**Hospital medicine delivery robot: product brief**

**Who and why**
- Public hospital groups buy by tender. Porters now walk medicines from pharmacy to ward. A self-driving carrier with one locked cabinet should take over these trips.

**Cargo**
- 30 kg in all, on two levels, with up to 8 kg on the upper one.
- Each level takes a tote of 300 × 200 × 170 mm.
- Locked on the way and when power fails. A key opens it with a flat battery.

**Driving**
- 1.2 m/s on level floors, and ramps up to 8 degrees with full load.
- 10 h of normal duty, recharged within 5 h.
- Turns on the spot within a 750 mm circle.

**Size and mass**
- At most 560 mm wide, 620 mm long and 1,100 mm high.
- At most 60 kg empty.

**Safety**
- Stops from 1.2 m/s within 0.5 m on a dry, level floor, fully loaded.
- Holds itself on the ramp without power, yet staff can free it and push it away.
- An emergency stop, and a stop on contact at front or rear, to ISO 13849-1, PL d.
- Sees obstacles near the floor, also behind it when it reverses.

**Surroundings**
- Indoors, on tile and vinyl that is mopped daily. Outer surfaces are wiped with disinfectant and must shed spills.
- Existing docks have two sprung contacts on the centreline, 154 and 172 mm above the floor, and supply 6 A.

**Use and service**
- Staff read and operate it standing, at a screen.
- A technician changes the battery with hand tools in 15 minutes.

**Volume and price**
- 300 a year.
- Tender price up to €15,000. Tooling must pay for itself within the first year's 300, so large tools need a strong case.

## Design

## What the ramp and the stop ask

I estimate 50 kg empty and size the drive for 54 kg, so 84 kg with payload.

- **Holding on 8°:** 84 × 9.81 × sin 8° = 115 N. On two wheels of 85 mm radius that is 4.9 N m each.
- **Climbing:** with about 2% rolling resistance, 5.6 N m each.
- **Speed:** 1.2 m/s is 135 rpm.
- **Energy:** 50 W on average for 10 h is 500 Wh.

## Keeping weight on the driven wheels

Turning on the spot calls for two driven wheels near the middle and casters at both ends. Six wheels on an uneven floor need some freedom, and the load varies from nothing to 30 kg.

| Question | Option | At the brief's limits | Result |
|---|---|---|---|
| Suspension | Rigid axle | Driven wheels hang free at a ramp's foot | Rejected |
| | Sprung driven wheels | The loaded climb's 131 N, at a friction of 0.33, needs 397 N on the tyres; that leaves 93 N of the empty robot's 490 N on four casters | Rejected |
| | Rocker joining wheel and front caster | Shares any load by leverage | Chosen |
| Drive | Inline gearmotor, about 130 mm | From the tyre's inner face at x = 177 it ends at 47, inside the battery's side at 61 | Rejected |
| | Hub motor | Stator and magnets fit within the 50 mm tyre | Chosen |
| Scanner | On the roof | Feet and bed bases pass below its beam | Rejected |
| | Between base and cabinet | Looks out about 245 mm above the floor, also backwards | Chosen |
| Cabinet | Formed in one draw | Sheet stretches about 4.7 times; 10 mm thins to 2.1 | Rejected |
| | Two halves, joined mid-depth | Stretches 2.7 times; about 3.8 mm remains on average, 1.4 in the far corners' tips | Chosen |

Each rocker turns on a 12 mm pin, 76 mm ahead of the axle. Its caster trails to 102 mm ahead of the pin, so the tyre takes 102/178 = 57% of the rocker's load. With the drive units' own weight, about 48% of the robot stands on the driven tyres. A ramp's foot needs 5.8° of swing; buffers end it at 6°.

The wheel stands 67 mm outboard of the rocker, so its 200 N tries to twist the rocker on its pin. With bush centres 17 mm apart, the worse bush carries about 960 N. On 12 × 11 mm that is 7 MPa, against a rated 80.

The body could now pitch about those pins. A sprung plunger over each rocker's nose resists this with 1.3 N/mm × 47 mm = 61 N, rising to 79 N over 14 mm. It is set 1 mm clear on a level floor, so there it takes no weight off the tyres.

## Torque needed and torque given

| Item | Needed | Given |
|---|---|---|
| Motor, each | 5.6 N m climbing | 6.4 rated, 15 peak |
| Brake, each | 4.9 N m on the ramp | 7 |
| Driver channel | 6.4 / 0.95 = 6.7 A | 15 A, 30 A peak |
| Axle at the rocker's face | 200 N × 53 mm = 10.6 N m | 24 mm, 22 over its flats, with a 12 mm bore: 9 MPa |

The brakes are spring-applied, so they hold without power. Two quarter-turn knobs at the rear release them by cable for pushing.

## A C-shaped body around the scanner

Two uprights carry cabinet and canopy, and leave 34 to 40 mm between the deck and the cabinet's cradle for the scanner. Inside them is a frame of 40 × 15 and 30 × 15 mm steel tube.

The upper body with payload weighs about 51 kg, and its centre lies some 115 mm ahead of the two steel tabs that it stands on. Weight gives 58 N m, and a 2.2 m/s² stop adds about 35 N m. Each 8 × 40 mm tab takes half: 46,500 / 2,133 = 22 MPa.

Two soles stand on chassis beams. Guide pins place them and four M8 screws hold them. Their holes allow 1.5 mm of welding error sideways.

## A cabinet that stays shut

The door opening is 268 × 426 mm. A shelf divides it, leaving 215 mm below and 196 mm above its lip, so a 170 mm tote enters either level.

A formed wall varies in thickness. Hinges, gasket and latch therefore sit on an aluminium frame on the outside, the face that the tool shapes. The bolt locks itself at both ends of its stroke. A keyed cam catches behind it, and the key turns it clear when there is no power.

## Processes for 300 a year

The tooling limit decides the covers. Large ones are formed into single-sided hollow tools; only small ones with screw bosses justify moulds.

| Pieces | Material | Process | What it asks of the shape |
|---|---|---|---|
| Base shell, canopy, upright covers, box, door skin | ABS | Formed, routed, painted | Draft, rounded corners, separate bosses |
| Wedge covers, screen housing | ABS | Injection moulded | 2.5 mm walls, drafted bosses |
| Chassis plates, shelf, door liner | Aluminium 5052 | Laser, some bent | Flat blanks |
| Rockers, stands, hinges | Aluminium 6061 | Milled | Outlines cut mainly from one side |
| Posts, hub covers, plunger guides | Aluminium 6061 | Turned; the inner hub covers' squares milled | Round or hexagonal stock |
| Axles | Steel C45 | Turned, flats milled | Stepped diameters |
| Frame | Steel S235 | Sawn, welded, powder coated | Mostly square cuts |
| Cradle, battery tray, brackets | Steel S235 | Laser, bent | Inner radius of one thickness |

Stators, magnet rings, tyres, brakes, casters, battery, sensors, computers and safety controller are bought.

## Power, stop circuit and cables

The battery holds 25.6 V × 24 Ah = 614 Wh. It needs 32 cells of 6 Ah, each 32 mm thick and 70 mm long. Laid three across, four high and three in a row, they find 36 places in its 122 × 244 × 140 mm, of which the socket takes three at most. The charging path joins ahead of the main switch, so a robot that is switched off still charges.

The safety controller reads the stop button and both contact edges. It removes motor torque, opens the contactor and drops the brakes.

Cables climb inside the frame's posts and part at plugs in the feet, which mate as the upper body is lowered. Leads to the moving rockers have slack.

## Building and servicing it

1. Drive units go on the bottom plate, then the electronics. Motors and brakes are plugged in from above before the top plate closes the chassis.
2. The base shell drops on, and the upper body follows on its guide pins.
3. The cabinet slides in from the rear, and the door is hung.
4. Casters and battery go in from below, the battery last, so wiring is done dead.

For service, four screws and the latch's plug release the cabinet, then four more screws the upper body. Four others lower the battery, which unplugs itself.

## Check against the brief

The model below doesn't have five changes that this section calls for yet: softer tyres, one grip for the brakes, a second floor camera, a safety scanner with a guard below its beam, and a control that lets the computers sleep while it charges. All five hold up its release. The lifting stand is due before the first battery change.

| Target | Verdict |
|---|---|
| Payload, two totes | Met for space: a tote's 200 × 170 mm end passes the 268 × 196 mm above the shelf's lip. 294 N on the floor, where all 30 kg may stand, and 80 N on the shelf, to be load tested |
| Locked, key without power | Met by layout: the bolt overlaps the cam by 8 mm; a pulled door corner may give 3 mm under 100 N, to be tested |
| 560 × 620 × 1,100 mm | Met: about 505 × 554 × 962 over the edges and screen |
| 750 mm turning circle | Met: about 650 |
| 60 kg | Met by estimate: 50 |
| 1.2 m/s | Met: at 14.1 rad/s the motors raise 0.95 × 14.1 = 13 V, of the battery's 25.6 |
| 8° ramp | Torque met. Grip needs friction of about 0.3, and for the empty robot at the ramp's foot 0.4 to roll on and 0.5 to start. **Missed on wet ramps**, which leave no margin. Softer, siped tyres must reach 0.5 on wet tile and vinyl, to be tested; they may wear faster and cost running time |
| 10 h | Not shown: 614 / 50 = 12.3 h as modelled, but the 50 W is assumed, and electronics, contactor and brakes alone take about 37. The second floor camera will take 1.5 W and the safety scanner about 5 W, which leaves 614 / 56.5 = 10.9 h; a 20 Ah battery would then last only 9.1 h. Little reserve with softer tyres, and less as the cells age: a day's duty is to be measured, and the battery changed once it no longer holds that. If even a new one falls short, the robot must draw less, as 6 A would not fill a larger one within 5 h |
| Recharge in 5 h | Switched off, 24 Ah at 6 A is 4 h, or about 4.8 h with the slower end of the charge. Running computers would take 23 W, or 0.9 A, and stretch that to about 5.5 h. So computers and sensors must sleep while it charges, and wake at a touch or a call; the control for this is still to be worked out. About 5 W remain, or 0.2 A: 24 / 5.8 = 4.1 h, or about 4.9 h with the slower end; to be tested |
| Stop in 0.5 m | About 0.39 m by calculation: 181 N of braking and rolling resistance on 84 kg gives 2.2 m/s², after 45 ms for the brakes to bite; to be tested. Mopped tile may need 0.6 m |
| Hold and push by hand | Holding is met on a dry ramp: 7 N m against 4.9. **Missed for pushing it away there**: the release knobs stay turned, and a loaded robot freed on the ramp pulls downhill with about 100 N. One grip at pushing height, which drops the brakes when let go, must replace them; its cable's route, and how it parts when the upper body lifts off, are to be worked out |
| PL d | Controller is rated so; the whole chain is to be assessed |
| Obstacles near the floor, also behind | Met in front, with a floor camera that sees from the bumper to 1.1 m ahead; the ultrasonic heads look 42° upward and don't help there. **Missed in part behind**: nothing below the scanner's beam, about 245 mm up, is seen there, and each upright's foot hides about 15°. A second floor camera must look down behind from the canopy and take in these sectors; its view past the door is to be worked out |
| Wiping and spills | Sponge seals at the deck; to be tested, no IP rating claimed. Paint and windows must be tried with the hospitals' disinfectants: alcohol can craze acrylic, which would then need a hard coat |
| Dock | Met for height and current: contacts at 154 and 172 mm, 6 A. The buyer must still tell the docks' voltage, as the battery fills at about 29 V, and their contacts' reach, as the rear edge stands 16 mm further out than ours |
| Standing use | Met: rear-facing screen, 24° from level, its middle 920 mm up |
| Battery in 15 minutes | To be timed. A lifting stand goes with the robots, one for each hospital, as 50 kg is too much for one technician to lift. The robot rolls onto its two tracks, a hand pump raises them by 400 mm, and a catch holds them. They lie 210 mm apart, so the battery's 200 mm tray comes down between them; rims 20 mm high and 462 mm apart guide the tyres, which measure 454 mm over their outer faces, and keep the robot within 4 mm of the middle. A fixed stop ahead and a flap behind, locked upright before the tracks rise, keep it from rolling off, even with its release knobs turned |
| €15,000, tooling within 300 | Not costed; formed covers, laser-cut plates and few moulds serve it. Parts, labour and tools must be priced before release |

Some weak spots remain. The scanner and cameras are outside the safety circuit, and at full speed the front edge cannot prevent a hard touch: protection of people in its way is **missed**. The edges leave 208 mm open beside each wheel. A safety laser scanner rated PL d must stop the robot before it touches anyone ahead or beside it, also at these gaps as it turns. It costs more and sees only about 275°, so the present scanner stays for the view behind; a taller space for both above the deck, and a guard for someone lying below the beam, must still be found. A square 18 mm step is too high, so the buyer must be asked about thresholds on the routes. With all 30 kg at the very front, an emergency stop dips the body onto its buffers; its margin against tipping over the front casters is to be worked out, and the totes kept further back if it is small.

design.py (build123d, millimetres) builds the pieces and their assembly, and ends with product, the parts list, where each made piece names the folder of its shop programs. Its other words: bodies: what moves as one, the first standing still; joins: how the copies of a body hold; joints: a tree, each at 0 in the pose drawn; stops: copies that meet at the end of a range; couples: gears, screws, belts and cables; followers: pushed along until they touch; rolls: how it runs on the floor; springs: their two ends; cables: drawn only; order: each copy with the way it comes from, and how far; show: about six seconds of the product at work; along: threaded on before the wire is fixed; carries: the load of its use; yearly: how many are made in a year; spec: the ratings, loads, sizes and flows of such a product; drives: what moves each axis; tools: tool points with their payload. Part 1 of 5:

FILE: design.py
"""Hospital medicine delivery robot: two braked hub motors on rockers and four casters under a C-shaped body with a locked box.

The front is -y, and the robot's right side is -x. The origin lies on the floor under the middle of the drive axle.
"""

import functools
import math

from build123d import *


# ---------------------------------------------------------------- sizes: covers
WALL = 3  # base shell and canopy
BOX_SHEET, BOX_WALL = 10, 3.8  # each shell of the box has 2.7 times the area of its mouth
THIN_WALL = 2.5  # wedge covers, door and screen housing
UPRIGHT_WALL = 2
DRAFT, SEAM, SIDES = 1.5, 0.5, (-1, 1)
GLUE_LINE = 0.15  # on the trimmed rims and free sides of formed covers

BASE_HALF, BASE_FRONT, BASE_FRONT_R = 241, -270, 122
BASE_REAR, BASE_REAR_R = 256, 100
SKIRT_Z, SHOULDER_Z, DECK_Z = 35, 198, 228
CHAMFER_ANGLE, CHAMFER_R = 42, 5
BAND_PROUD, BAND_LOW_Z, BAND_Z, BAND_SHORT, BAND_SLOPE = 2, 59, 78, 17, 20  # the band's upper edge is a ramp that the sheet can follow
SKIRT_PROUD, SKIRT_HALF, SKIRT_RAMP = 8, 80, 22
ARCH_Z, ARCH_R, ARCH_PROUD, ARCH_SLOPE = 88, 98, 6, 13
GROOVE_ZS, GROOVE_LENGTH, GROOVE_R, GROOVE_DEPTH = (107, 142), 170, 4, 0.9
SONAR_Z, SONAR_HOLE, SONAR_D, SONAR_PITCH = 213, 16, 11, 30
LIDAR_Y, LIDAR_SIDE, LIDAR_HOLE = -135, 60, 64
DECK_SCREWS = [(s * x, y) for x, y in ((168, -172), (70, -189), (150, 190)) for s in SIDES]
EDGE_Z, EDGE_HEIGHT, EDGE_DEPTH, EDGE_END_Y, EDGE_CAP = 36, 22, 8, 104, 20
EDGE_WALL, REAR_EDGE_DEPTH = 2, 16  # behind, the edge switches after 2 mm and gives 12 before anything hard can strike
EDGE_LEAD_Y, EDGE_LEAD_Z, LEAD_WAY, LEAD_NOTCH = -132, 52, 5, (14, 18)  # the safety edges' leads pass the skirt and climb inside the shell, through notches of the top plate
FOOT_HOLE_X, FOOT_HOLE_Y = (168, 225), (79, 175)
SOLE_SEAL_WIDTHS = (5.4, 3)  # the deck's seals are closed-cell EPDM sponge, squeezed by a quarter to a third
SOLE_SEAL_T, SOLE_SEAL_END_X, FOOT_SEAL_WIDTH, FOOT_SEAL_T, FOOT_SEAL_END_Y, FOOT_GAP = 6, 216, 4, 3, 183, 2
LIDAR_SEAL, LIDAR_SEAL_GRIP = (70, 5), 1.7
PANEL_Z, PANEL_SIZE, PANEL_HOLE, PANEL_T = 147, (250, 84), (222, 68), 3  # the charge panel is also the hatch to the boards' plugs
PANEL_SCREWS, PANEL_FRAME_T = [(s * 118, v) for v in (-30, 30) for s in SIDES], 4
CONTACT_VS, CONTACT_SIZE, CONTACT_FACE, CONTACT_PROUD, CONTACT_PITCH = (25, 7), (94, 10, 12), 70, 2.5, 84  # the bars look through slots of the panel
TERMINAL_U, TERMINAL_THREAD, LUG_T, LUG_LENGTH, LUG_BARREL = 20, 8, 0.8, 16, 4  # lug and spring washer are clamped on the brass itself
SWITCH_AT, SWITCH_D = (22, -17), 20
FUSE_AT, BOARD_FUSE_AT, CHARGE_FUSE_AT, FUSE_D = (-22, -17), (66, 12), (-66, 12), 14
BARREL_PLAY, PANEL_NUT_T = 0.3, 4  # for units that a ring nut holds in a panel

SIDE_X, UPRIGHT_IN_X, LINER = 222, 204, 2
UPRIGHT_REAR_Y, UPRIGHT_LOW_Z, UPRIGHT_LEAN, UPRIGHT_FRONT_Y = 177, 200, 13.5, 22
UPRIGHT_BEVEL = 35
CRADLE_Z, NOTCH_Y, FLARE_Z, EDGE_R = 265, 76, 300, 4
SLOTS = [[(-1, 771), (98, 771), (122, 610), (39, 610)], [(48, 574), (113, 574), (138, 382), (95, 382)]]
SLOT_R, SLOT_DEPTH, SLOT_SLOPE, INLAY_T = 9, 9, 25, 1
LINER_LOW_Z, BOSS_D, BOSS_PILOT, BOSS_HOLE = 328, 10, 2.3, 11
UPRIGHT_BOSSES = [(5, 405), (-40, 592), (-81, 763), (105, 592), (124, 745), (120, 348)]
WEDGE_TOP_Z, WEDGE_NOSE, WEDGE_FRONT_Y, WEDGE_IN_X, WEDGE_TAPER, WEDGE_DRAFT, WEDGE_BEVEL = 380, (-148, 340), -141, 197, 3.5, 2, 11
WEDGE_BOSSES = [(-90, 308), (-30, 308)]

BOX_FRONT_Y, BOX_HALF, BOX_FLOOR_Z, BOX_TOP_Z = -222, 196, 285, 812
BOX_SIDE_DRAFT, BOX_END_DRAFT, BOX_CORNER_R, BOX_TOP_R, BOX_FLOOR_R = 1.7, 1.1, 42, 18, 9  # the walls taper to leave the forming tools
BOX_SEAM_Y, BOX_REAR_Y, BOX_REAR_R = -5, 200, 19
BOX_SCREWS = [(s * 160, y) for y in (-115, -25) for s in SIDES]  # from the seam
BOX_PADS, PAD_SIZE = [(s * 154, 112) for s in SIDES], (40, 20, 5)
STRIP_WIDTH, STRIP_T, SIDE_STRIP, CROSS_STRIP = 24, 2, 480, 340
SHELF_Z, SHELF_HALF, SHELF_YS, SHELF_T, SHELF_LIP = 545, 182, (-190, 150), 1.5, 15
SHELF_BLOCK, SHELF_BLOCK_HOLE, SHELF_BLOCK_YS = (25, 40, 12), 17, (-135, 120)
SHELF_SLOT, SHELF_WASHER = (11, 5.5), (3.2, 9, 0.8)  # the blocks are set in a jig with gap-filling adhesive; the slots take up 4 mm of the formed walls on each side
GROMMET_AT, GROMMET_HOLE = (-150, 168), 18
LATCH_SOCKET_D, LATCH_SOCKET_DROP = 16, 8.5  # its mouth hangs just over the box's roof
LATCH_PLUG_D, LATCH_PLUG_NOSE, LATCH_PLUG_SLEEVE = 14, 12, 28  # push-pull plug: it is pushed home from inside the box, and drawn by the 20 mm of its sleeve that lie there

DOOR_Z, DOOR_SIZE, DOOR_R, DOOR_GAP, DOOR_PANEL_T, DOOR_DEPTH = 543, (302, 462), 20, 3, 3, 12.7
DOOR_BLOCK, DOOR_BLOCK_X = (46, 430, 10), -109  # fills the door along its free edge, where lock and handle clamp it
DOOR_LINER_T, DOOR_LIP, DOOR_LIP_PLAY = 1.5, 12, 2.5  # a bonded tray stiffens the door, and its lips enter the opening as a rebate
OPENING, OPENING_R, DOOR_FRAME, DOOR_FRAME_T = (268, 426), 12, (342, 486), 6  # takes totes up to 300 x 200
GASKET_LAND, GASKET_WIDTH, GASKET_T, DOOR_SWING = 3, 6, 4.5, 110  # open-cell polyurethane, 3 kPa when squeezed by a third: 14 N on the latch
HINGE_X, HINGE_ZS, HINGE_R, HINGE_PIN, HINGE_BASE = 160.5, (390, 696), 6, 5, 6
LEAF_HEIGHT, LEAF_LENGTH, LEAF_SCREWS, LEAF_PLAY = 16, 58, (-39, -51), 0.2
HINGE_FORK, HINGE_LENGTH, HINGE_WIDTH, HINGE_SCREW_X, HINGE_SCREW_Z = 44, 66, 17, 2.5, 28
HINGE_PIN_LENGTH, HINGE_PIN_HOLE = 36, 38  # the pin is sunk in a blind hole, so that it can be neither driven nor pulled out
LOCK_X, LOCK_Z, LOCK_D, LOCK_FLATS = -104, DOOR_Z, 19, 16  # the usual double-D of cam locks
LOCK_PLATE, LOCK_PLATE_AT = (42, 174, 2.5), (-106, 614)
CAM_REACH, CAM_SQUARE, BOLT_Y, BOLT_STROKE, BOLT_OVERLAP = 24, 7, 185, 12, 8
CAM_WIDTH, CAM_T = 20, 3
LATCH_X, LATCH_SCREWS, LATCH_STANDOFF = -153, [(u, v) for u in (-10, 10) for v in (-34, 34)], 12  # the latch stands on the door frame, through holes of the wall
HANDLE_X, HANDLE_Z, HANDLE_PITCH, HANDLE_THREAD = -120, 643, 96, 12

CANOPY_Z, CREASE_Z, WING_Z, HUMP_Z = 828, 841, 872, 907
CROSS_Z = 823  # underside of the frame's cross tubes
CANOPY_FRONT_Y, CANOPY_R, CANOPY_CHAMFER, CANOPY_DRAFT, CREASE_R = -246, 70, 42, 1.2, 6
CANOPY_REAR_Y, CANOPY_REAR_HALF, CANOPY_REAR_R = 230, 170, 30
CANOPY_PLAN = [(SIDE_X, CANOPY_FRONT_Y, CANOPY_R), (SIDE_X, UPRIGHT_REAR_Y, CANOPY_REAR_R), (CANOPY_REAR_HALF, CANOPY_REAR_Y, CANOPY_REAR_R)]
BROW = [(SIDE_X, 60, 23), (126, 72, 37)]  # the crease rises over the camera window in two waves: from x, to x, by
HUMP_FOOT_X, HUMP_TOP_X = 150, 52
WINDOW_Z, WINDOW_TOP_Z, WINDOW_HALF, WINDOW_TOP_HALF, WINDOW_T, WINDOW_LAND = 864, 896, 107, 77, 1.5, 4
RECESS_HALF, RECESS_TOP_HALF, RECESS_Z, RECESS_DEPTH, RECESS_LIP = 92, 52, 845, 44, 6
UNDERSIDE_Z, UNDERSIDE_R, UNDERSIDE_NOTCH_YS = CROSS_Z - WALL - 0.1, 5, (-115, 212)
SLIT_LENGTH, SLIT_WIDTH, SLIT_Z = 70, 10, 835
FLOOR_CAMERA, FLOOR_CAMERA_SUNK, FLOOR_CAMERA_PITCH, TONGUE = (60, 17, 11), 5, 40, (64, 10)  # through the slit it sees the floor from the bumper to 1.1 m ahead of it
CAP_SIZE, CAP_Y = (100, 60, 3), -188
WELL = [(60, 51, 20), (82, 62, 30), (116, 101, 30), (132.5, 114, 12), (137.5, 150, 30), (137.5, 205.5, 13)]  # the screen's opening in the canopy, 3 mm off its housing
WELL_SEAL_D = 8
STOP_AT, STOP_D, RESET_AT, RESET_D = (164, 152), 22, (164, 70), 16
CANOPY_BOSSES = [(s * 166, y) for y in (-160, 111) for s in SIDES]  # the rear left one takes a blow on the stop button
UNDERSIDE_STANDOFFS = [(s * 125, -185) for s in SIDES]
SPEAKER_AT, SPEAKER_PITCH, SPEAKER_HOLE = (0, 0), 60, 44

SCREEN_AT, SCREEN_TILT, GLASS_TILT, SCREEN_DRAFT = (0, 13, 953), 28, 24, 1.5
SCREEN_HALF, SCREEN_LENGTH, SCREEN_BACK, SCREEN_R, BEZEL_TOP = 135, 210, 20, 12, 11
SCREEN_BROW, SCREEN_EDGE = 36, 7
SCREEN_SCREWS = [(-99, 21), (0, 13), (99, 21), (-99, 193), (99, 193)]
PICTURE, PICTURE_V, TABLET, TABLET_CASE, TAPE_T = (219, 138), 107, (236, 154, 8), (180, 110, 12), 0.5  # 10.1 inch screen, sealed by foam tape
SCREEN_MOUNTS, SCREEN_PORTS, SCREEN_PORT = [(s * 40, v) for v in (72, 124) for s in SIDES], [(s * 76, 124) for s in SIDES], (30, 56)
SCREEN_POSTS, SCREEN_POST_R, SCREEN_PAD, PAD_SQUEEZE = [(s * 52, v) for v in (60, 150) for s in SIDES], 6, (14, 14, 4), 0.6  # they press the touch computer to the bezel

# ---------------------------------------------------------------- sizes: drive
WHEEL_X, WHEEL_R, TYRE_WIDTH = 202, 85, 50
RIM_R, RIM_BORE_R, RIM_HALF, HUB_SCREW_R, HUB_SCREWS, HUB_THREAD = 69, 60, 21, 64.5, 6, 8
TYRE_STRETCH, BEAD_SQUEEZE, FLANGE_R = 2, 1, 73  # the tyre is stretched on the knurled rim, and its bead is clamped between the hub's covers
STATOR_R, STATOR_HALF, STATOR_SLOTS, MAGNET_R, MAGNETS = 56.4, 14, 27, 57, 30  # 84 kg climbing 8 degrees ask 5.6 N m of each motor's 6.4
BEARING_BORE, BEARING_D, BEARING_WIDTH, BEARING_Z, END_PLAY = 25, 37, 7, 15, 0.2  # bearing 6805
COVER_PILOT, COVER_FLANGE, COVER_BOSS_R, COVER_CROWN, SEAL_D, SEAL_WIDTH = 2, 4, 23, 26, 32, 4
AXLE_D, AXLE_FLATS, AXLE_STEP, AXLE_BORE = 24, 22, -31, 12
STATOR_SEAT, STATOR_FLAT, COLLAR_D, COLLAR_Z, LEAD_HOLE, LEAD_Z = 28, 13, 31, -3, 9, -8.5
ENCODER_R, ENCODER_Z = 26, 12
SLEEVE_D, SLEEVE_LENGTH = 14, 6  # guards the leads where they flex at the axle's mouth
# 84 kg on an 8 degree ramp ask 4.9 N m of each brake's 7. On the level they bite after 45 ms, and with the rolling resistance stop it from 1.2 m/s within 0.4 m, or 0.6 m where the tyres skid on mopped tile.
BRAKE_D, BRAKE_BORE, BRAKE_LENGTH, BRAKE_SCREW_R, BRAKE_THREAD = 92, 46, 24, 40, 9
DISC_D, DISC_Z, DISC_T, AIR_GAP = 72, 17.5, 4, 0.1
LEVER_Z, LEVER_T, LEVER_RING, LEVER_R, LEVER_SWING, ANCHOR_U = 12.5, 3, 87, 60, 20, 39  # a brake's hand release: the ring lifts the armature on ball ramps, turned either way
RELEASE_Y, RELEASE_Z, RELEASE_CASE, RELEASE_DRUM_R, RELEASE_TURN = 216, 136, (32, 20), 13, 90  # over each rear caster, a knob pulls one by a Bowden cable
RELEASE_DRUM_T, RELEASE_FOOT_T, RELEASE_SCREWS, KNOB_D, KNOB_DEPTH, KNOB_HOLE = 4, 3.5, [(0, -19), (0, -40)], 44, 16, 40
HUB_D, HUB_SQUARE, HUB_BORE, HUB_END = 42, 36, 28, 37  # the inner cover's hub turns the brake's disc
# A rocker on each side shares the load, empty or full, between drive wheel and front caster, so that the tyres carry half the weight; it turns 5.8 degrees at the foot of an 8 degree ramp.
ROCKER_X, ROCKER_T, ROCKER_LOW_Z, ROCKER_TOP_Z, ROCKER_TAIL, ROCKER_HORN, ROCKER_SWING = 135, 28, 57, 133, 44, 12, 6
PIVOT_Y, PIVOT_Z, PIN_D, STOP_DROP, BUFFER_D, BUFFER_BORE = -76, 110, 12, 44, 20, 11.6
# A preloaded plunger over each rocker's nose holds the body against pitching forward, with 61 N and with 79 N at the end. Its nut sets it just clear on a level floor, so that it takes no load off the tyre; its spring is soft, so that the tyre still grips at a ramp's foot.
PLUNGER_ARM, PLUNGER_GAP, PLUNGER_D, PLUNGER_HEAD, PLUNGER_STUD = 130, 1, 12, 5, (-3, 13.5)
SPRING_D, SPRING_WIRE, SPRING_COILS, SPRING_FREE, SPRING_SEAT, SPRING_SPIGOT = 22, 1.8, 10, 96, 24, 17
PLUNGER_GUIDE_D, PLUNGER_GUIDE_FLANGE, PLUNGER_GUIDE_DROP = 16, 2, 22
BUSH_D, BUSH_LENGTH, BUSH_FLANGE_D, BUSH_FLANGE, PIVOT_PLAY = 14, 12, 20, 1, 0.2
STAND_WIDTH, STAND_T, STAND_HEAD, STAND_HOLE, DOWEL = 60, 36, 25, (22.5, 11), (5, 12)
CLAMP_LENGTH, CLAMP_NOTCH, CLAMP_T, CLAMP_GAP, CLAMP_THREAD = 48, 56, 22, 1, 14
CLAMP_SCREWS = [(x, y) for x in (-7, 7) for y in (-18, 18)]
FRONT_CASTER_Y, REAR_CASTER, CASTER_SEAT, SEAT_PITCH = -198, (150, 185), (64, 96), 78
CASTERS = [(s * x, y) for x, y in ((ROCKER_X, FRONT_CASTER_Y), REAR_CASTER) for s in SIDES]
CASTER_R, CASTER_TRAIL, CASTER_PITCH, CASTER_WELL, CASTER_SWAY, CASTER_MOUTH = 37.5, 20, 46, 122, 13, 72

# ---------------------------------------------------------------- sizes: chassis, frame and electrics
PLATE_T, BOTTOM_Z, BRIDGE_Z, TOP_Z = 5, 40, 100, 190  # undersides
POSTS = [(s * x, y) for x, y in ((81, -251), (55, -141), (222, 108), (90, 233)) for s in SIDES]
POST_AF, POST_STUD, END_THREAD = 13, 15, 14
WHEEL_BAY_X, WHEEL_BAY_Y, BRAKE_BAY_X, BRAKE_BAY_Y, BRIDGE_IN_Y, BRIDGE_OUT_Y = 172, 87, 114, 52, 130, 243
BOARD_WINDOW, BOARD_WINDOW_Y, AIR_WINDOW, AIR_WINDOW_Y = (212, 90), 173, (120, 100), -35  # in the top plate
BATTERY, BATTERY_BAY, BATTERY_PAD, TRAY_T = (122.4, 244.4, 140), (168, 256), 5, 2.5
TRAY_HALF, TRAY_SCREWS = 100, [(s * 92, y) for y in (-95, 95) for s in SIDES]
HOLD_LENGTH, HOLD_T, HOLD_FOOT, HOLD_LIP, HOLD_SCREW = 100, 1.5, 19, 16, (75, 35)
BEAM_X, BEAM, BEAM_SCREW_YS = 185, (30, 25), (-80, -10, 70, 138)  # leads the upper body's weight forward to the rocker's stand
SOLE_XS, SOLE_YS, SOLE_T, SOLE_PLAY = (172, 219), (81, 173), 8, 1.5  # the frame's feet; their holes take up the weldment's error in width
SOLE_SCREW_YS, GUIDE_Y, GUIDE_PIN = (93, 153), 123, (8, 20)
FOOT_PLUG_Y, FOOT_PLUG, FOOT_PLUG_PITCH, FOOT_SOCKET_PITCH = 150, (10, 26), 35, 39  # the harness parts here, and mates as the upper body is set down
TAB_Y, TAB, SILL_Z, SILL_Y, FRAME_POST_Y, RAIL_Y, STRUT_BACK = 105, (8, 40), 270, 26, 143, -95, 49
TUBE_DEEP, TUBE_LIGHT, TUBE_THIN, TUBE_WALL, TUBE_R = 40, 30, 15, 2, 2.5
CROSS_YS, CROSS_HALF, CROSS_SCREW_XS = (-75, 90), 216, (120, 150)
STRUT_SCREW_ZS, RAIL_SCREW_Y = (420, 720), 125
CRADLE_YS, CRADLE_CHEEK, CRADLE_LIP = (-132, 178), 40, 20  # from the box's seam
CANOPY_PLATE_T, CANOPY_PLATE = 3, [(182, -196, 20), (182, 118, 6), (135, 118, 6), (135, 166, 10)]
BRACKET_T, CAMERA_Z, CAMERA_Y, CAMERA_WEB_Y, CAMERA_HALF = 2.5, 868, -227, -190, 72
CAMERA_SIDE, CAMERA_ANGLE, CAMERA_ANGLE_PITCH, CAMERA_ANGLE_Y = 25, (60, 21), 24, -202
CAMERA_PITCH, COLOUR_CAMERA_X, COLOUR_CAMERA_PITCH = 45, 59, 12
CAMERA_FEET, SCREEN_FEET, SCREEN_WEB_Y, SCREEN_BRACKET_HALF = [(s * 50, -172) for s in SIDES], [(s * 40, 151) for s in SIDES], 130, 58
LIDAR_SCREWS = [(x, LIDAR_Y + y) for x in (-24, 24) for y in (-24, 24)]
DRIVER_Y, DRIVER, DRIVER_SCREWS = -200, (130, 90, 31), [(x, y) for x in (-71, 71) for y in (-36, 36)]
COMPUTER_Y, COMPUTER, COMPUTER_SCREWS = -208, (124, 84, 36), [(x, y) for x in (-68, 68) for y in (-32, 32)]
FLANGE_T, CONTACTOR_AT, CONTACTOR_PITCH = 3, (-135, 80), 54
SAFETY_AT, SAFETY, SAFETY_PITCH = (72, 74), (114, 99, 22.5), 126
DOCK_AT, DOCK, DOCK_HEAD, DOCK_PITCH, DOCK_DEPTH = (-25, 100), (44, 14), (48, 20), 60, 12  # the battery plugs itself in as it rises
BOARD_T, BOARD_STANDOFF, BOARD_MARGIN = 1.6, 12, 4.5
POWER_BOARD, POWER_AT = (110, 80), (-47, 175)
CONTROL_BOARD, CONTROL_AT = (88, 80), (58, 175)
LIGHT_BOARD, LIGHT_AT, LIGHT_ROW, LIGHT_STANDOFF, LIGHT_PLUG = (80, 42), (0, -169), -10.5, 6, (-33, 2)
POWER_PLUGS = {"battery": (-24, 32), "charge": (-38, 32), "safety": (-50, -14), "driver": (-37.5, -34), "right brake": (-21.5, -34), "left brake": (-7, -34), "screen": (5.5, -34), "computer": (16, -34), "link": (46, 0)}
CONTROL_PLUGS = {"link": (-33, 0), "battery": (-27, -34), "driver": (-14.5, -34), "computer": (-2, -34), "sonar": (12.5, -34), "safety": (38, -19), "light": (38, -4), "latch": (38, 14)}
SADDLE, SADDLE_AT = (42, 54, 12), (86, -46)  # holds the harness beside the battery, clear of the rocker
LIDAR_WAY, WAY_D = (-80, -125), 18  # cable hole in the top plate
LOOM_X, LOOM_Y, CLIP, CLIP_YS, CLIP_X, CLIP_Z = 150, 208, (12, 5, 10), (-100, 20, 140), 85, 130  # the shell carries its own loom in clips
SHELL_PLUG_AT, SHELL_PLUG, SHELL_SOCKET_HIGH, SHELL_SOCKET_PITCH = (58, 232), (22, 12, 14), 26, 32  # where that loom parts, just behind the hatch


# ---------------------------------------------------------------- drawing helpers
LOW, HIGH = (Align.CENTER, Align.CENTER, Align.MIN), (Align.CENTER, Align.CENTER, Align.MAX)
CLEAR = {3: 3.4, 4: 4.5, 5: 5.5, 6: 6.6, 8: 9}  # clearance holes for metric screws
CLINCH = {4: (5.4, 7.9, 2), 5: (6.4, 8.7, 2), 6: (8.7, 11, 4)}  # shank, body and height of self-clinching nuts
RIVET_D, RIVET_HEAD, RIVET_LENGTH, RIVET_THREAD = 6, 7.6, 10, 6  # countersunk blind rivet nut M4
WASHER = {5: (5.3, 10, 1), 8: (8.4, 16, 1.6)}  # ISO 7089
SPRING_WASHER = (4.3, 9, 0.5)  # DIN 137 M4, pressed flat
STANDOFF = {3: 4.2, 4: 7.1}  # shanks of self-clinching standoffs
PRESS = 0.02  # reamed holes are so much smaller than their pins


def tan(degrees):
    return math.tan(math.radians(degrees))


def sin(degrees):
    return math.sin(math.radians(degrees))


def cos(degrees):
    return math.cos(math.radians(degrees))


def ease(x, start, end):
    """0 at start, 1 at end, level at both."""
    k = min(max((x - start) / (end - start), 0), 1)
    return k * k * (3 - 2 * k)


def level(z):
    return Plane.XY.offset(z)


def side_plane(x):
    """Sketches on it are in (y, z)."""
    return Plane.YZ.offset(x)


def end_plane(y):
    """Sketches on it are in (x, z)."""
    return Plane.XZ.offset(-y)


def rounded_outline(corners):
    """A face through corners (x, y, radius)."""
    with BuildSketch(mode=Mode.PRIVATE) as outline:
        Polygon(*[c[:2] for c in corners], align=None)
        for x, y, r in corners:
            if r:
                fillet(outline.vertices().sort_by_distance((x, y, 0))[0], r)
    face = outline.face()
    return face if face.normal_at().Z > 0 else -face


def oblong(width, height, r, x=0, y=0):
    return [(x + u * width / 2, y + v * height / 2, r) for u, v in ((-1, -1), (1, -1), (1, 1), (-1, 1))]


def mirrored(half):
    """Corners of one half (x >= 0), and the same on the other side."""
    return [*half, *[(-x, *rest) for x, *rest in reversed(half) if x]]


def inset(corners, by):
    """The same corners with every side moved inward; by is one distance, or one for each side."""
    count = len(corners)
    by = by if isinstance(by, list) else [by] * count
    points = [Vector(x, y) for x, y, r in corners]
    way = math.copysign(1, sum(points[i - 1].cross(points[i]).Z for i in range(count)))
    out = []
    for i, point in enumerate(points):
        a, b = (point - points[i - 1]).normalized(), (points[(i + 1) % count] - point).normalized()
        turn = way * a.cross(b).Z
        point += (b * by[i - 1] - a * by[i]) / turn
        out.append((point.X, point.Y, corners[i][2] and max(corners[i][2] - math.copysign(1, turn) * by[i], 0.5)))
    return out


def bent_section(path, t):
    """The section of a bent sheet: path is one face, the metal lies to its left, and the inner radius is one thickness."""
    points = [Vector(*p) for p in path]
    ways = [(b - a).normalized() for a, b in zip(points, points[1:])]
    near, far = [], []
    for point, a, b in zip(points, ways[:1] + ways, ways + ways[-1:]):
        turn, across = a.cross(b).Z, Vector(0, 0, 1).cross(a + b) * (t / (1 + a.dot(b)))
        near.append((point.X, point.Y, 0 if abs(turn) < 1e-6 else 2 * t if turn > 0 else t))
        far.append((point.X + across.X, point.Y + across.Y, near[-1][2] and 3 * t - near[-1][2]))
    return rounded_outline(near + far[::-1])


def holes(plane, places, d, depth):
    """Holes into the part being built, down from a plane."""
    extrude([plane * Pos(*p) * Face(Wire.make_circle(d / 2)) for p in places], depth, dir=-plane.z_dir, mode=Mode.SUBTRACT)


def turned(profile, mode=Mode.ADD):
    """Revolves the points (r, z) about z, in the part being built."""
    revolve(Plane.XZ * rounded_outline([(*p, 0)[:3] for p in profile]), Axis.Z, mode=mode)


def ring_profile(bore, d, z0, z1):
    return [(bore / 2, z0), (d / 2, z0), (d / 2, z1), (bore / 2, z1)]


def corner_holes(size):
    return [(u * (size[0] / 2 - BOARD_MARGIN), v * (size[1] / 2 - BOARD_MARGIN)) for u in SIDES for v in SIDES]


def about(centre, places):
    return [(centre[0] + x, centre[1] + y) for x, y in places]


def pair(pitch):
    return [(-pitch / 2, 0), (pitch / 2, 0)]


def circle_of(r, count, start=0):
    return [(r * cos(start + k * 360 / count), r * sin(start + k * 360 / count)) for k in range(count)]


# ---------------------------------------------------------------- base shell and what it carries
def base_corners(by):
    return mirrored([(BASE_HALF - by, BASE_FRONT + by, BASE_FRONT_R - by), (BASE_HALF - by, BASE_REAR - by, BASE_REAR_R - by)])


def base_inset(z):
    """How far the shell's outside lies within the skirt's outline at this height."""
    return (min(z, SHOULDER_Z) - SKIRT_Z) * tan(DRAFT) + max(z - SHOULDER_Z, 0) * tan(CHAMFER_ANGLE)


def base_face(x, y, z):
    """A plane on the middle of a drafted wall at height z; its y runs up the wall."""
    out = Vector(x, y).normalized()
    return Plane(Vector(x, y, z) - out * base_inset(z), Vector(0, 0, 1).cross(out), out * cos(DRAFT) + Vector(0, 0, sin(DRAFT)))


BASE_SIDE, PANEL = base_face(BASE_HALF, 0, SKIRT_Z), base_face(0, BASE_REAR, PANEL_Z)
LEAD_WAYS = [Pos(BASE_HALF, EDGE_LEAD_Y), Pos(BASE_HALF - BASE_REAR_R, BASE_REAR - BASE_REAR_R) * Rot(Z=45) * Pos(BASE_REAR_R, 0)]  # on the skirt's outline; their x points out
LEAD_HOLES = [Plane(way * Pos(BAND_PROUD, 0, EDGE_LEAD_Z) * Rot(Y=90)) for way in LEAD_WAYS]
KNOBS = [(s * REAR_CASTER[0], RELEASE_Z) for s in SIDES]


def drafted_ring(by, low, high, slope, top):
    """The base's outline, drafted from low to high, then leaning in by slope up to top."""
    with BuildPart(mode=Mode.PRIVATE) as ring:
        extrude(level(low) * rounded_outline(base_corners(by + base_inset(low))), high - low, taper=DRAFT)
        extrude(ring.faces().sort_by(Axis.Z)[-1], top - high, taper=slope)
    return ring.part


@functools.cache
def base_body(t=0, past=0):
    """The base's outside (t = 0), or the room inside a wall t; both may run on past the skirt's edge."""
    low, knee, ramp = SKIRT_Z - past, t * tan(BAND_SLOPE / 2), 1.5 * BAND_PROUD / tan(BAND_SLOPE)
    with BuildPart(mode=Mode.PRIVATE) as band:  # stands higher along the sides
        add(drafted_ring(t - BAND_PROUD, low, BAND_Z - knee, BAND_SLOPE, BAND_Z + ramp))
        split(bisect_by=end_plane(BASE_FRONT + BAND_SHORT + t), keep=Keep.BOTTOM)
        split(bisect_by=end_plane(BASE_REAR - BAND_SHORT - t))
        add(drafted_ring(t - BAND_PROUD, low, BAND_LOW_Z - knee, BAND_SLOPE, BAND_LOW_Z + ramp))
    with BuildPart(mode=Mode.PRIVATE) as bulge:  # arch and skirt over the wheel
        foot_r, top = ARCH_R + 1 / tan(ARCH_SLOPE), BAND_Z + BAND_PROUD - SKIRT_Z - t * tan(35 / 2)
        with BuildSketch(BASE_SIDE.offset(-t - 1)):
            with Locations((0, ARCH_Z - SKIRT_Z)):
                Circle(foot_r)
                Rectangle(2 * foot_r, 4 * ARCH_Z, align=(Align.CENTER, Align.MAX))
        extrude(amount=ARCH_PROUD + 1, taper=90 - ARCH_SLOPE)
        pad = lambda half, high: rounded_outline(mirrored([(half, -ARCH_Z, 0), (half, high, 0)]))
        loft([BASE_SIDE.offset(-t) * pad(SKIRT_HALF + SKIRT_RAMP, top + SKIRT_PROUD / tan(35)), BASE_SIDE.offset(SKIRT_PROUD - t) * pad(SKIRT_HALF, top)], ruled=True)
        split(bisect_by=level(low))
    with BuildPart(mode=Mode.PRIVATE) as body:
        add(drafted_ring(t, low, SHOULDER_Z - t * tan(CHAMFER_ANGLE / 2), CHAMFER_ANGLE, DECK_Z - t))
        fillet([e for e in body.edges() if e.bounding_box().min.Z > SHOULDER_Z - WALL and e.bounding_box().size.Z < 0.01], CHAMFER_R - t)
        add([band.part, bulge.part, bulge.part.mirror(Plane.YZ)])
    return body.part


def sonar_seats():
    """A plane on the chamfer at each ultrasonic head: a pair on each front corner and one in the middle."""
    r, seats = BASE_FRONT_R - base_inset(SONAR_Z), []
    for side in (-1, 0, 1):
        for k in SIDES:
            a = side and side * 45 + k * math.degrees(math.asin(SONAR_PITCH / 2 / r))
            x = side * (BASE_HALF - BASE_FRONT_R) + r * sin(a) if side else k * SONAR_PITCH / 2
            out = Vector(sin(a) * cos(CHAMFER_ANGLE), -cos(a) * cos(CHAMFER_ANGLE), sin(CHAMFER_ANGLE))
            seats.append(Plane((x, BASE_FRONT + BASE_FRONT_R - r * cos(a), SONAR_Z), (cos(a), sin(a), 0), out))
    return seats


def groove_y(z):
    """Where the centre of a front groove's round lies."""
    return BASE_FRONT + base_inset(z) + GROOVE_DEPTH - GROOVE_R


def deck_openings():
    (x0, x1), (y0, y1) = FOOT_HOLE_X, FOOT_HOLE_Y
    return [oblong(LIDAR_HOLE, LIDAR_HOLE, 4, 0, LIDAR_Y), *[oblong(x1 - x0, y1 - y0, 3.5, s * (x0 + x1) / 2, (y0 + y1) / 2) for s in SIDES]]


def make_base_shell():
    with BuildPart() as shell:
        add(base_body())
        add(base_body(WALL, 1), mode=Mode.SUBTRACT)
        extrude([level(SHOULDER_Z) * rounded_outline(c) for c in deck_openings()], DECK_Z, mode=Mode.SUBTRACT)
        holes(level(DECK_Z), DECK_SCREWS, CLEAR[4], WALL)
        for seat in sonar_seats():
            holes(seat.offset(1), [(0, 0)], SONAR_HOLE, 2 * WALL)
        for z in GROOVE_ZS:
            groove = Pos(0, groove_y(z), z) * rounded_outline([(-GROOVE_LENGTH / 2, 0, 0), (GROOVE_LENGTH / 2, 0, 0), (GROOVE_LENGTH / 2, GROOVE_R, GROOVE_R - 0.01), (-GROOVE_LENGTH / 2, GROOVE_R, GROOVE_R - 0.01)])
            revolve(groove, Axis((0, groove_y(z), z), (1, 0, 0)), mode=Mode.SUBTRACT)
        extrude(end_plane(BASE_REAR) * rounded_outline(oblong(*PANEL_HOLE, 5, 0, PANEL_Z)), 10, mode=Mode.SUBTRACT)
        holes(PANEL.offset(1), PANEL_SCREWS, CLEAR[3], 2 * WALL)
        holes(end_plane(RELEASE_Y), KNOBS, KNOB_HOLE, BASE_REAR - RELEASE_Y)
        for way in LEAD_HOLES:
            holes(way, [(0, 0)], LEAD_WAY, 2 * WALL)
    return shell.part


def edge_section(depth, low, high):
    """A safety edge's section on the left side, as (x, z); its back lies on the drafted band."""
    back = lambda z: BASE_HALF + BAND_PROUD - base_inset(z)
    return [(back(low), low, 0), (back(low) + depth, low, depth - 2), (back(low) + depth, high, depth - 2), (back(high), high, 0)]


def make_front_safety_edge():
    section, start = edge_section(EDGE_DEPTH, EDGE_Z, EDGE_Z + EDGE_HEIGHT), -EDGE_END_Y - EDGE_CAP
    with BuildPart() as edge:
        with BuildLine() as path:
            FilletPolyline((BASE_HALF, start), (BASE_HALF, BASE_FRONT), (-BASE_HALF, BASE_FRONT), (-BASE_HALF, start), radius=BASE_FRONT_R)
        with BuildSketch(end_plane(start)):
            add(rounded_outline(section))
            add(rounded_outline(inset(section, EDGE_WALL)), mode=Mode.SUBTRACT)
        sweep(path=path.wire())
    return edge.part


def rear_edge_body(t=0):
    """The rear edge's outside, or the room inside a wall t. It begins as deep as the front one, and swells round the corners."""
    side, behind = BAND_PROUD + EDGE_DEPTH, BAND_PROUD + REAR_EDGE_DEPTH
    outline = mirrored([(BASE_HALF + side, 0, 0), (BASE_HALF + side, BASE_REAR + behind, BASE_REAR_R + behind)])
    with BuildPart(mode=Mode.PRIVATE) as body:
        extrude(level(EDGE_Z + t) * rounded_outline(inset(outline, t)), EDGE_HEIGHT - 2 * t)
        fillet(body.edges().filter_by(Plane.XY).filter_by(lambda e: e.center().Y > EDGE_CAP), EDGE_DEPTH - EDGE_WALL - t)
        add(drafted_ring(-BAND_PROUD - t, SKIRT_Z, BAND_LOW_Z, BAND_SLOPE, BAND_Z), mode=Mode.SUBTRACT)
        split(bisect_by=end_plane(EDGE_END_Y + EDGE_CAP), keep=Keep.BOTTOM)
    return body.part


def make_rear_safety_edge():
    with BuildPart() as edge:
        add(rear_edge_body())
        add(rear_edge_body(EDGE_WALL), mode=Mode.SUBTRACT)
    return edge.part


def make_edge_cap():
    with BuildPart() as cap:
        extrude(Plane.XZ * rounded_outline(edge_section(EDGE_DEPTH + 1.5, EDGE_Z - 1, EDGE_Z + EDGE_HEIGHT + 1)), EDGE_CAP / 2, both=True)
    return cap.part


def make_sonar_sleeve():
    with BuildPart() as sleeve:
        bore, r = SONAR_D / 2 - 0.15, SONAR_HOLE / 2 + 0.2  # it grips both the head and the hole
        turned([(bore, -6), (r, -6), (r, 0), (9.5, 0), (9.5, 1.2, 0.8), (bore, 1.2)])
    return sleeve.part


def make_ultrasonic_sensor():
    with BuildPart() as sensor:
        turned([(0, -9), (SONAR_D / 2, -9), (SONAR_D / 2, 0.6, 0.5), (0, 0.6)])
    return sensor.part


def make_lidar_seal():
    """Sticks under the deck, and grips the lidar."""
    side, t = LIDAR_SEAL
    with BuildPart() as seal:
        with BuildSketch():
            RectangleRounded(side, side, 8)
            RectangleRounded(LIDAR_SIDE - 2 * LIDAR_SEAL_GRIP, LIDAR_SIDE - 2 * LIDAR_SEAL_GRIP, 1, mode=Mode.SUBTRACT)
        extrude(amount=t)
    return seal.part


def make_sole_seal():
    """Fills the gap between the left sole and the deck, and ends under the upright cover; turned over, it is the right one."""
    (x0, x1), (y0, y1) = SOLE_XS, SOLE_YS
    sole = oblong(x1 - x0, y1 - y0, 3, (x0 + x1) / 2, (y0 + y1) / 2)
    beside, ahead = SOLE_SEAL_WIDTHS
    with BuildPart() as seal:
        with BuildSketch():
            add(rounded_outline([(x, y, 5) for x, y, r in inset(sole, [-ahead, 0, -ahead, -beside])]))
            add(rounded_outline(inset(sole, [0, -beside, 0, 0])), mode=Mode.SUBTRACT)
        extrude(amount=SOLE_SEAL_T)
        split(bisect_by=side_plane(SOLE_SEAL_END_X), keep=Keep.BOTTOM)
    return seal.part


def make_foot_seal():
    """Lies across sole and deck, under the foot liner's edge."""
    with BuildPart() as seal:
        Box(FOOT_SEAL_WIDTH, FOOT_SEAL_END_Y - NOTCH_Y, FOOT_SEAL_T, align=(Align.CENTER, Align.MIN, Align.MIN))
    return seal.part


def contact_screws():
    return [(u, v) for v in CONTACT_VS for u, _ in pair(CONTACT_PITCH)]


def make_charge_panel():
    with BuildPart() as panel:
        with BuildSketch():
            RectangleRounded(*PANEL_SIZE, 8)
            with Locations(*[(0, v) for v in CONTACT_VS]):
                Rectangle(CONTACT_FACE + 2 * BARREL_PLAY, CONTACT_SIZE[1] + 2 * BARREL_PLAY, mode=Mode.SUBTRACT)
        extrude(amount=PANEL_T)
        for places, d in ((PANEL_SCREWS + contact_screws(), CLEAR[3]), ([SWITCH_AT], SWITCH_D + BARREL_PLAY), ([FUSE_AT, BOARD_FUSE_AT, CHARGE_FUSE_AT], FUSE_D + BARREL_PLAY)):
            holes(level(PANEL_T), places, d, PANEL_T)
    return panel.part


def make_panel_frame():
    with BuildPart() as frame:
        with BuildSketch():
            RectangleRounded(*PANEL_SIZE, 8)
            RectangleRounded(*PANEL_HOLE, 5, mode=Mode.SUBTRACT)
        extrude(amount=-PANEL_FRAME_T)
        holes(Plane.XY, PANEL_SCREWS, 3, PANEL_FRAME_T)
    return frame.part


CONTACT_STEP = PANEL_T + CONTACT_PROUD
CONTACT_EAR, TERMINALS = CONTACT_SIZE[2] - CONTACT_STEP, [(TERMINAL_U, v) for v in CONTACT_VS]


def make_charge_contact():
    """Its ears lie behind the panel, on z = 0."""
    length, width, high = CONTACT_SIZE
    with BuildPart() as contact:
        Box(length, width, CONTACT_EAR, align=HIGH)
        Box(CONTACT_FACE, width, CONTACT_STEP, align=LOW)
        holes(Plane.XY, pair(CONTACT_PITCH), 3, CONTACT_EAR)
        holes(level(TERMINAL_THREAD - CONTACT_EAR), [(TERMINAL_U, 0)], 4, TERMINAL_THREAD)
    return contact.part


def make_ring_lug():
    with BuildPart() as lug:
        with BuildSketch():
            Circle(4.5)
            Rectangle(LUG_LENGTH - 4, LUG_BARREL - 1, align=(Align.MIN, Align.CENTER))
            Circle(2.15, mode=Mode.SUBTRACT)
        extrude(amount=LUG_T)
        extrude(side_plane(LUG_LENGTH) * Pos(0, LUG_BARREL / 2 + 0.1) * Face(Wire.make_circle(LUG_BARREL / 2)), -LUG_LENGTH / 2)
    return lug.part


def make_main_switch():
    with BuildPart() as switch:
        turned([(0, -18), (SWITCH_D / 2, -18), (SWITCH_D / 2, 0), (11.5, 0), (11.5, 2, 1), (8, 2), (7, 4.5), (0, 4.5)])
        with Locations(*[(u, 0, -18) for u, _ in pair(9)]):
            Box(0.8, 6.3, 8, align=HIGH)
    return switch.part


def make_fuse_holder():
    with BuildPart() as holder:
        turned([(0, -30), (FUSE_D / 2, -30), (FUSE_D / 2, 0), (9, 0), (9, 2), (7, 2), (7, 3.5, 0.5), (0, 3.5)])
        with Locations((0, 0, 3.5)):  # the low cap is turned with a coin
            Box(2, 10, 2, align=HIGH, mode=Mode.SUBTRACT)
        with Locations(*[(u, 0, -30) for u, _ in pair(9)]):
            Box(0.8, 6.3, 6, align=HIGH)
    return holder.part


# ---------------------------------------------------------------- uprights and wedges
UPRIGHT_TOP_Z = CANOPY_Z - SEAM
UPRIGHT_IN_Y = UPRIGHT_REAR_Y + (SIDE_X - UPRIGHT_IN_X) * tan(UPRIGHT_BEVEL)


def upright_front(z):
    return UPRIGHT_FRONT_Y - (z - CRADLE_Z) * tan(UPRIGHT_LEAN)


def foot_x(z):
    """The upright's foot clears the base's chamfer along this line."""
    return BASE_HALF - base_inset(z - SEAM)


def slot_corners(slot, depth, t=0):
    return inset([(y, z, SLOT_R) for y, z in slot], depth * tan(SLOT_SLOPE) - t / cos(SLOT_SLOPE))


@functools.cache
def upright_body(t=0, past=0):
    """The left upright's outside (t = 0), or the room inside a wall t; both may run on past the rims."""
    in_x, top, low = UPRIGHT_IN_X + GLUE_LINE - past, UPRIGHT_TOP_Z + past, UPRIGHT_LOW_Z - past
    outline = [(NOTCH_Y, low - 1, 0), (BASE_REAR, low - 1, 0), (BASE_REAR, top + 1, 0), (upright_front(top + 1), top + 1, 0), (UPRIGHT_FRONT_Y, CRADLE_Z, EDGE_R + 2), (NOTCH_Y, CRADLE_Z, EDGE_R)]
    flare = (BASE_HALF - base_inset(SHOULDER_Z) - SIDE_X) / (FLARE_Z - SHOULDER_Z)
    with BuildPart(mode=Mode.PRIVATE) as body:
        loft([side_plane(x) * rounded_outline(inset(outline, [wall + (x - UPRIGHT_IN_X) * tan(DRAFT) for wall in (0, 0, 0, t, t, t)])) for x in (in_x, BASE_HALF + past)], ruled=True)
        low, top = low - past, top + past
        face = [(in_x, low, 0), (SIDE_X - t + (FLARE_Z - low) * flare, low, 0), (SIDE_X - t, FLARE_Z, 300 + t), (SIDE_X - t, top, 0), (in_x, top, 0)]
        extrude(Plane.XZ * rounded_outline(face), BASE_REAR, both=True, mode=Mode.INTERSECT)
        fillet(body.edges().filter_by(lambda e: e.bounding_box().min.X > SIDE_X - t - 0.1 and e.bounding_box().max.Y < NOTCH_Y + WALL + 1), EDGE_R - t)
        split(bisect_by=Plane((SIDE_X, UPRIGHT_REAR_Y, 0), z_dir=(sin(UPRIGHT_BEVEL), cos(UPRIGHT_BEVEL), 0)).offset(-t), keep=Keep.BOTTOM)
        for slot in SLOTS:
            with BuildPart(mode=Mode.SUBTRACT) as recess:
                loft([side_plane(SIDE_X - depth) * rounded_outline(slot_corners(slot, depth, t)) for depth in (SLOT_DEPTH + t, -1)], ruled=True)
                fillet(recess.edges().group_by(Axis.X)[0], 0.5 + t)
    return body.part


def make_left_upright_cover():
    with BuildPart() as cover:
        add(upright_body())
        add(upright_body(UPRIGHT_WALL, 1), mode=Mode.SUBTRACT)
        deck = [(foot_x(SHOULDER_Z + 1), SHOULDER_Z + 1, 0), (foot_x(DECK_Z + SEAM), DECK_Z + SEAM, 0), (UPRIGHT_IN_X - 1, DECK_Z + SEAM, 0), (UPRIGHT_IN_X - 1, SHOULDER_Z + 1, 0)]
        extrude(Plane.XZ * rounded_outline(deck), BASE_REAR, both=True, mode=Mode.SUBTRACT)
    return cover.part


def other_hand(left):
    with BuildPart() as right:
        mirror(left, Plane.YZ)
    return right.part


def make_right_upright_cover():
    return other_hand(make_left_upright_cover())


def slot_inlay(slot):
    with BuildPart() as inlay:
        extrude(rounded_outline(slot_corners(slot, SLOT_DEPTH + 1)), INLAY_T)
    return inlay.part


def make_upper_slot_inlay():
    return slot_inlay(SLOTS[0])


def make_lower_slot_inlay():
    return slot_inlay(SLOTS[1])


def liner_screws():
    return [*[(upright_front(z) + STRUT_BACK, z) for z in STRUT_SCREW_ZS], (RAIL_SCREW_Y, CROSS_Z - TUBE_LIGHT / 2)]


def make_upright_liner():
    top = CROSS_Z - SEAM
    with BuildPart() as liner:
        extrude(rounded_outline([(upright_front(LINER_LOW_Z), LINER_LOW_Z, 1), (UPRIGHT_IN_Y, LINER_LOW_Z, 1), (UPRIGHT_IN_Y, top, 1), (upright_front(top), top, 1)]), LINER)
        holes(level(LINER), UPRIGHT_BOSSES, CLEAR[3], LINER)
        holes(level(LINER), liner_screws(), CLEAR[4] + 0.5, LINER)
    return liner.part


def make_foot_liner():
    low, under, top, behind = DECK_Z + FOOT_GAP, CRADLE_Z + 12, LINER_LOW_Z - SEAM, FRAME_POST_Y + TUBE_LIGHT + 3
    outline = [(NOTCH_Y, low), (UPRIGHT_IN_Y, low), (UPRIGHT_IN_Y, top), (behind, top), (behind, under), (upright_front(under), under), (UPRIGHT_FRONT_Y, CRADLE_Z), (NOTCH_Y, CRADLE_Z)]
    with BuildPart() as liner:
        extrude(rounded_outline([(*p, 2) for p in outline]), LINER)
    return liner.part

UPRIGHT_BOSS = SIDE_X - UPRIGHT_WALL - UPRIGHT_IN_X - GLUE_LINE
CANOPY_PLATE_Z = CROSS_Z + TUBE_THIN + CANOPY_PLATE_T  # its top
CANOPY_BOSS = WING_Z - WALL - CANOPY_PLATE_Z


def bonded_boss(length):
    with BuildPart() as boss:
        Cylinder(BOSS_D / 2, length, align=HIGH)
        holes(Plane.XY, [(0, 0)], BOSS_PILOT, BOSS_HOLE)
    return boss.part


def make_upright_boss():
    return bonded_boss(UPRIGHT_BOSS)


def make_canopy_boss():
    return bonded_boss(CANOPY_BOSS)


WEDGE_FACE = Plane((SIDE_X, UPRIGHT_FRONT_Y, 0), (sin(WEDGE_TAPER), cos(WEDGE_TAPER), 0), (cos(WEDGE_TAPER), -sin(WEDGE_TAPER), 0))


def wedge_body(t=0):
    """The left wedge cover's outside, or the room inside a wall t."""
    outline = [(upright_front(CRADLE_Z) - SEAM, CRADLE_Z, 4.5), (upright_front(WEDGE_TOP_Z) - SEAM, WEDGE_TOP_Z, 6), (*WEDGE_NOSE, 12), (WEDGE_FRONT_Y, CRADLE_Z, 6)]
    heel, nose = [Vector(SIDE_X - (UPRIGHT_FRONT_Y - y) * tan(WEDGE_TAPER), y, z - WEDGE_BEVEL) for y, z, r in outline[1:3]]
    bevel = Plane(heel, z_dir=WEDGE_FACE.z_dir.rotate(Axis((0, 0, 0), nose - heel), 40))
    with BuildPart(mode=Mode.PRIVATE) as body:
        extrude(side_plane(WEDGE_IN_X) * rounded_outline(inset(outline, t)), SIDE_X + 1 - WEDGE_IN_X, taper=WEDGE_DRAFT)
        for face in (WEDGE_FACE, bevel):
            split(bisect_by=face.offset(-t), keep=Keep.BOTTOM)
        lies_in = lambda edge, face: abs(face.to_local_coords(edge @ 0.5).Z + t) < 0.001
        fillet(body.edges().filter_by(lambda e: lies_in(e, WEDGE_FACE) != lies_in(e, bevel)), 3 - t)
    return body.part


def wedge_notch():
    """Lets the cradle's cheek through."""
    with BuildPart(mode=Mode.PRIVATE) as notch:
        extrude(side_plane(WEDGE_IN_X) * rounded_outline(oblong(30, CRADLE_CHEEK + 12, 0, UPRIGHT_FRONT_Y - 10, BOX_FLOOR_Z + CRADLE_CHEEK / 2 - 1)), UPRIGHT_IN_X + SEAM - WEDGE_IN_X, taper=5)
    return notch.part


def moulded_boss(length):
    """For a tapping screw; drafted inside and out."""
    cored = min(length - 0.2, BOSS_HOLE + 1)
    with BuildPart(mode=Mode.PRIVATE) as boss:
        Cone(2.8, 2.8 + length * tan(0.6), length + 0.5, align=LOW)
        Cone(BOSS_PILOT / 2 + 0.05, BOSS_PILOT / 2 + 0.05 - cored * tan(0.6), cored, align=LOW, mode=Mode.SUBTRACT)
    return boss.part


def make_left_wedge_cover():
    with BuildPart() as wedge:
        add(wedge_body())
        add(wedge_body(THIN_WALL), mode=Mode.SUBTRACT)
        add(wedge_notch(), mode=Mode.SUBTRACT)
        for y, z in WEDGE_BOSSES:
            length = SIDE_X - THIN_WALL - (UPRIGHT_FRONT_Y - y) * tan(WEDGE_TAPER) - UPRIGHT_IN_X
            add(side_plane(UPRIGHT_IN_X) * Pos(y, z) * moulded_boss(length))
    return wedge.part


def make_right_wedge_cover():
    return other_hand(make_left_wedge_cover())


# ---------------------------------------------------------------- box, shelf and door
CRADLE = Plane((0, BOX_SEAM_Y, BOX_FLOOR_Z), (1, 0, 0), (0, sin(BOX_END_DRAFT), cos(BOX_END_DRAFT)))  # under the front shell's floor
BOX_ROOF = Plane((0, BOX_SEAM_Y, BOX_TOP_Z), (1, 0, 0), CRADLE.z_dir)  # on the rear shell's top
DOOR = Plane((0, BOX_REAR_Y + DOOR_FRAME_T, DOOR_Z), (1, 0, 0), (0, -1, 0))  # the door frame's outer face, as (x, z); its z points into the box
BOX_REAR = DOOR.offset(DOOR_FRAME_T)
DOOR_RIM, DOOR_INSIDE = -DOOR_GAP - DOOR_PANEL_T, DOOR_LINER_T - DOOR_GAP
HINGE_Y = DOOR.origin.Y + HINGE_BASE + HINGE_R + 0.5


def box_corners(run, t):
    half, off = BOX_HALF - t - run * tan(BOX_SIDE_DRAFT), t + run * tan(BOX_END_DRAFT)
    return mirrored([(half, BOX_FLOOR_Z + off, 0), (half, BOX_TOP_Z - off, 0)])


@functools.cache
def box_body(end_y, corner_r, t=0, past=0):
    """One shell of the box from the seam to end_y: its outside (t = 0), or the room inside a wall t."""
    way = math.copysign(1, end_y - BOX_SEAM_Y)
    with BuildPart(mode=Mode.PRIVATE) as body:
        loft([end_plane(BOX_SEAM_Y + way * run) * rounded_outline(box_corners(run, t)) for run in (GLUE_LINE - past, abs(end_y - BOX_SEAM_Y) - t)], ruled=True)
        off_rim = lambda e: abs(e.center().Y - BOX_SEAM_Y + way * past) > 1
        fillet(body.edges().filter_by(Axis.Z).filter_by(off_rim), corner_r - t)
        fillet(body.faces().sort_by(Axis.Z)[-1].edges().filter_by(off_rim), BOX_TOP_R - t)
        fillet(body.faces().sort_by(Axis.Z)[0].edges().filter_by(off_rim), BOX_FLOOR_R - t)
    return body.part


def make_box_front_shell():
    """The wall is thicker at the seam and thins to about 1.4 in the tips of the far corners; it is drawn with its mean"""
    with BuildPart() as shell:
        add(box_body(BOX_FRONT_Y, BOX_CORNER_R))
        add(box_body(BOX_FRONT_Y, BOX_CORNER_R, BOX_WALL, 1), mode=Mode.SUBTRACT)
        holes(CRADLE.offset(BOX_WALL + 1), BOX_SCREWS, CLEAR[6], BOX_WALL + 2)
    return shell.part


def hinge_screws():
    return [(HINGE_X + HINGE_SCREW_X, z - DOOR_Z + k * HINGE_SCREW_Z) for z in HINGE_ZS for k in SIDES]


def door_frame_screws():
    return [*[(-HINGE_X - HINGE_SCREW_X, z - DOOR_Z) for z in HINGE_ZS], *[(0, s * (OPENING[1] + DOOR_FRAME[1]) / 4) for s in SIDES]]


def latch_screws():
    return about((LATCH_X, LOCK_Z - DOOR_Z), LATCH_SCREWS)


GROMMET = BOX_ROOF.shift_origin(BOX_ROOF.from_local_coords((GROMMET_AT[0], GROMMET_AT[1] - BOX_SEAM_Y, 0)))


def make_box_rear_shell():
    with BuildPart() as shell:
        add(box_body(BOX_REAR_Y, BOX_REAR_R))
        add(box_body(BOX_REAR_Y, BOX_REAR_R, BOX_WALL, 1), mode=Mode.SUBTRACT)
        extrude(BOX_REAR * rounded_outline(oblong(*OPENING, OPENING_R)), BOX_WALL, mode=Mode.SUBTRACT)
        holes(BOX_REAR.offset(BOX_WALL), hinge_screws() + door_frame_screws(), CLEAR[4], BOX_WALL)
        holes(BOX_REAR.offset(BOX_WALL), latch_screws(), CLEAR[5], BOX_WALL)
        holes(GROMMET.offset(1), [(0, 0)], GROMMET_HOLE, BOX_WALL + 2)
    return shell.part


def seam_strip(length):
    with BuildPart() as strip:
        extrude(rounded_outline(oblong(length, STRIP_WIDTH, 3)), STRIP_T)
    return strip.part


def make_side_seam_strip():
    return seam_strip(SIDE_STRIP)


def make_cross_seam_strip():
    return seam_strip(CROSS_STRIP)


def shelf_blocks():
    """Where each block's face lies on a side wall; its x points into the box."""
    return [Pos(s * (BOX_HALF - BOX_WALL - abs(y - BOX_SEAM_Y) * tan(BOX_SIDE_DRAFT)), y, SHELF_Z) * Rot(Z=90 + 90 * s + s * math.copysign(BOX_SIDE_DRAFT, y - BOX_SEAM_Y)) for y in SHELF_BLOCK_YS for s in SIDES]


def shelf_screws():
    return [tuple((place * Pos(SHELF_BLOCK_HOLE, 0)).position)[:2] for place in shelf_blocks()]


def make_shelf_block():
    with BuildPart() as block:
        Box(*SHELF_BLOCK, align=(Align.MIN, Align.CENTER, Align.MAX))
        holes(Plane.XY, [(SHELF_BLOCK_HOLE, 0)], BOSS_PILOT, SHELF_BLOCK[2])
    return block.part


def make_shelf():
    front, rear = SHELF_YS
    with BuildPart() as shelf:
        extrude(Plane.YZ * bent_section([(front, SHELF_LIP), (front, 0), (rear, 0), (rear, SHELF_LIP)], SHELF_T), SHELF_HALF, both=True)
        with BuildSketch():
            with Locations(*shelf_screws()):
                SlotOverall(*SHELF_SLOT)
        extrude(amount=SHELF_T, mode=Mode.SUBTRACT)
    return shelf.part


def make_shelf_washer():
    bore, d, t = SHELF_WASHER
    return plain_ring(bore, d, 0, t)


def make_box_pad():
    with BuildPart() as pad:
        extrude(rounded_outline(oblong(*PAD_SIZE[:2], 4)), PAD_SIZE[2])
    return pad.part


def make_grommet(hole, bore, wall):
    with BuildPart() as grommet:
        r = hole / 2
        turned([(bore / 2, -wall - 1.5), (r, -wall - 1.5), (r + 0.8, -wall), (r, -wall), (r, 0), (r + 2, 0), (r + 2, 1.2), (bore / 2 + 1, 1.2), (bore / 2, 0)])
    return grommet.part
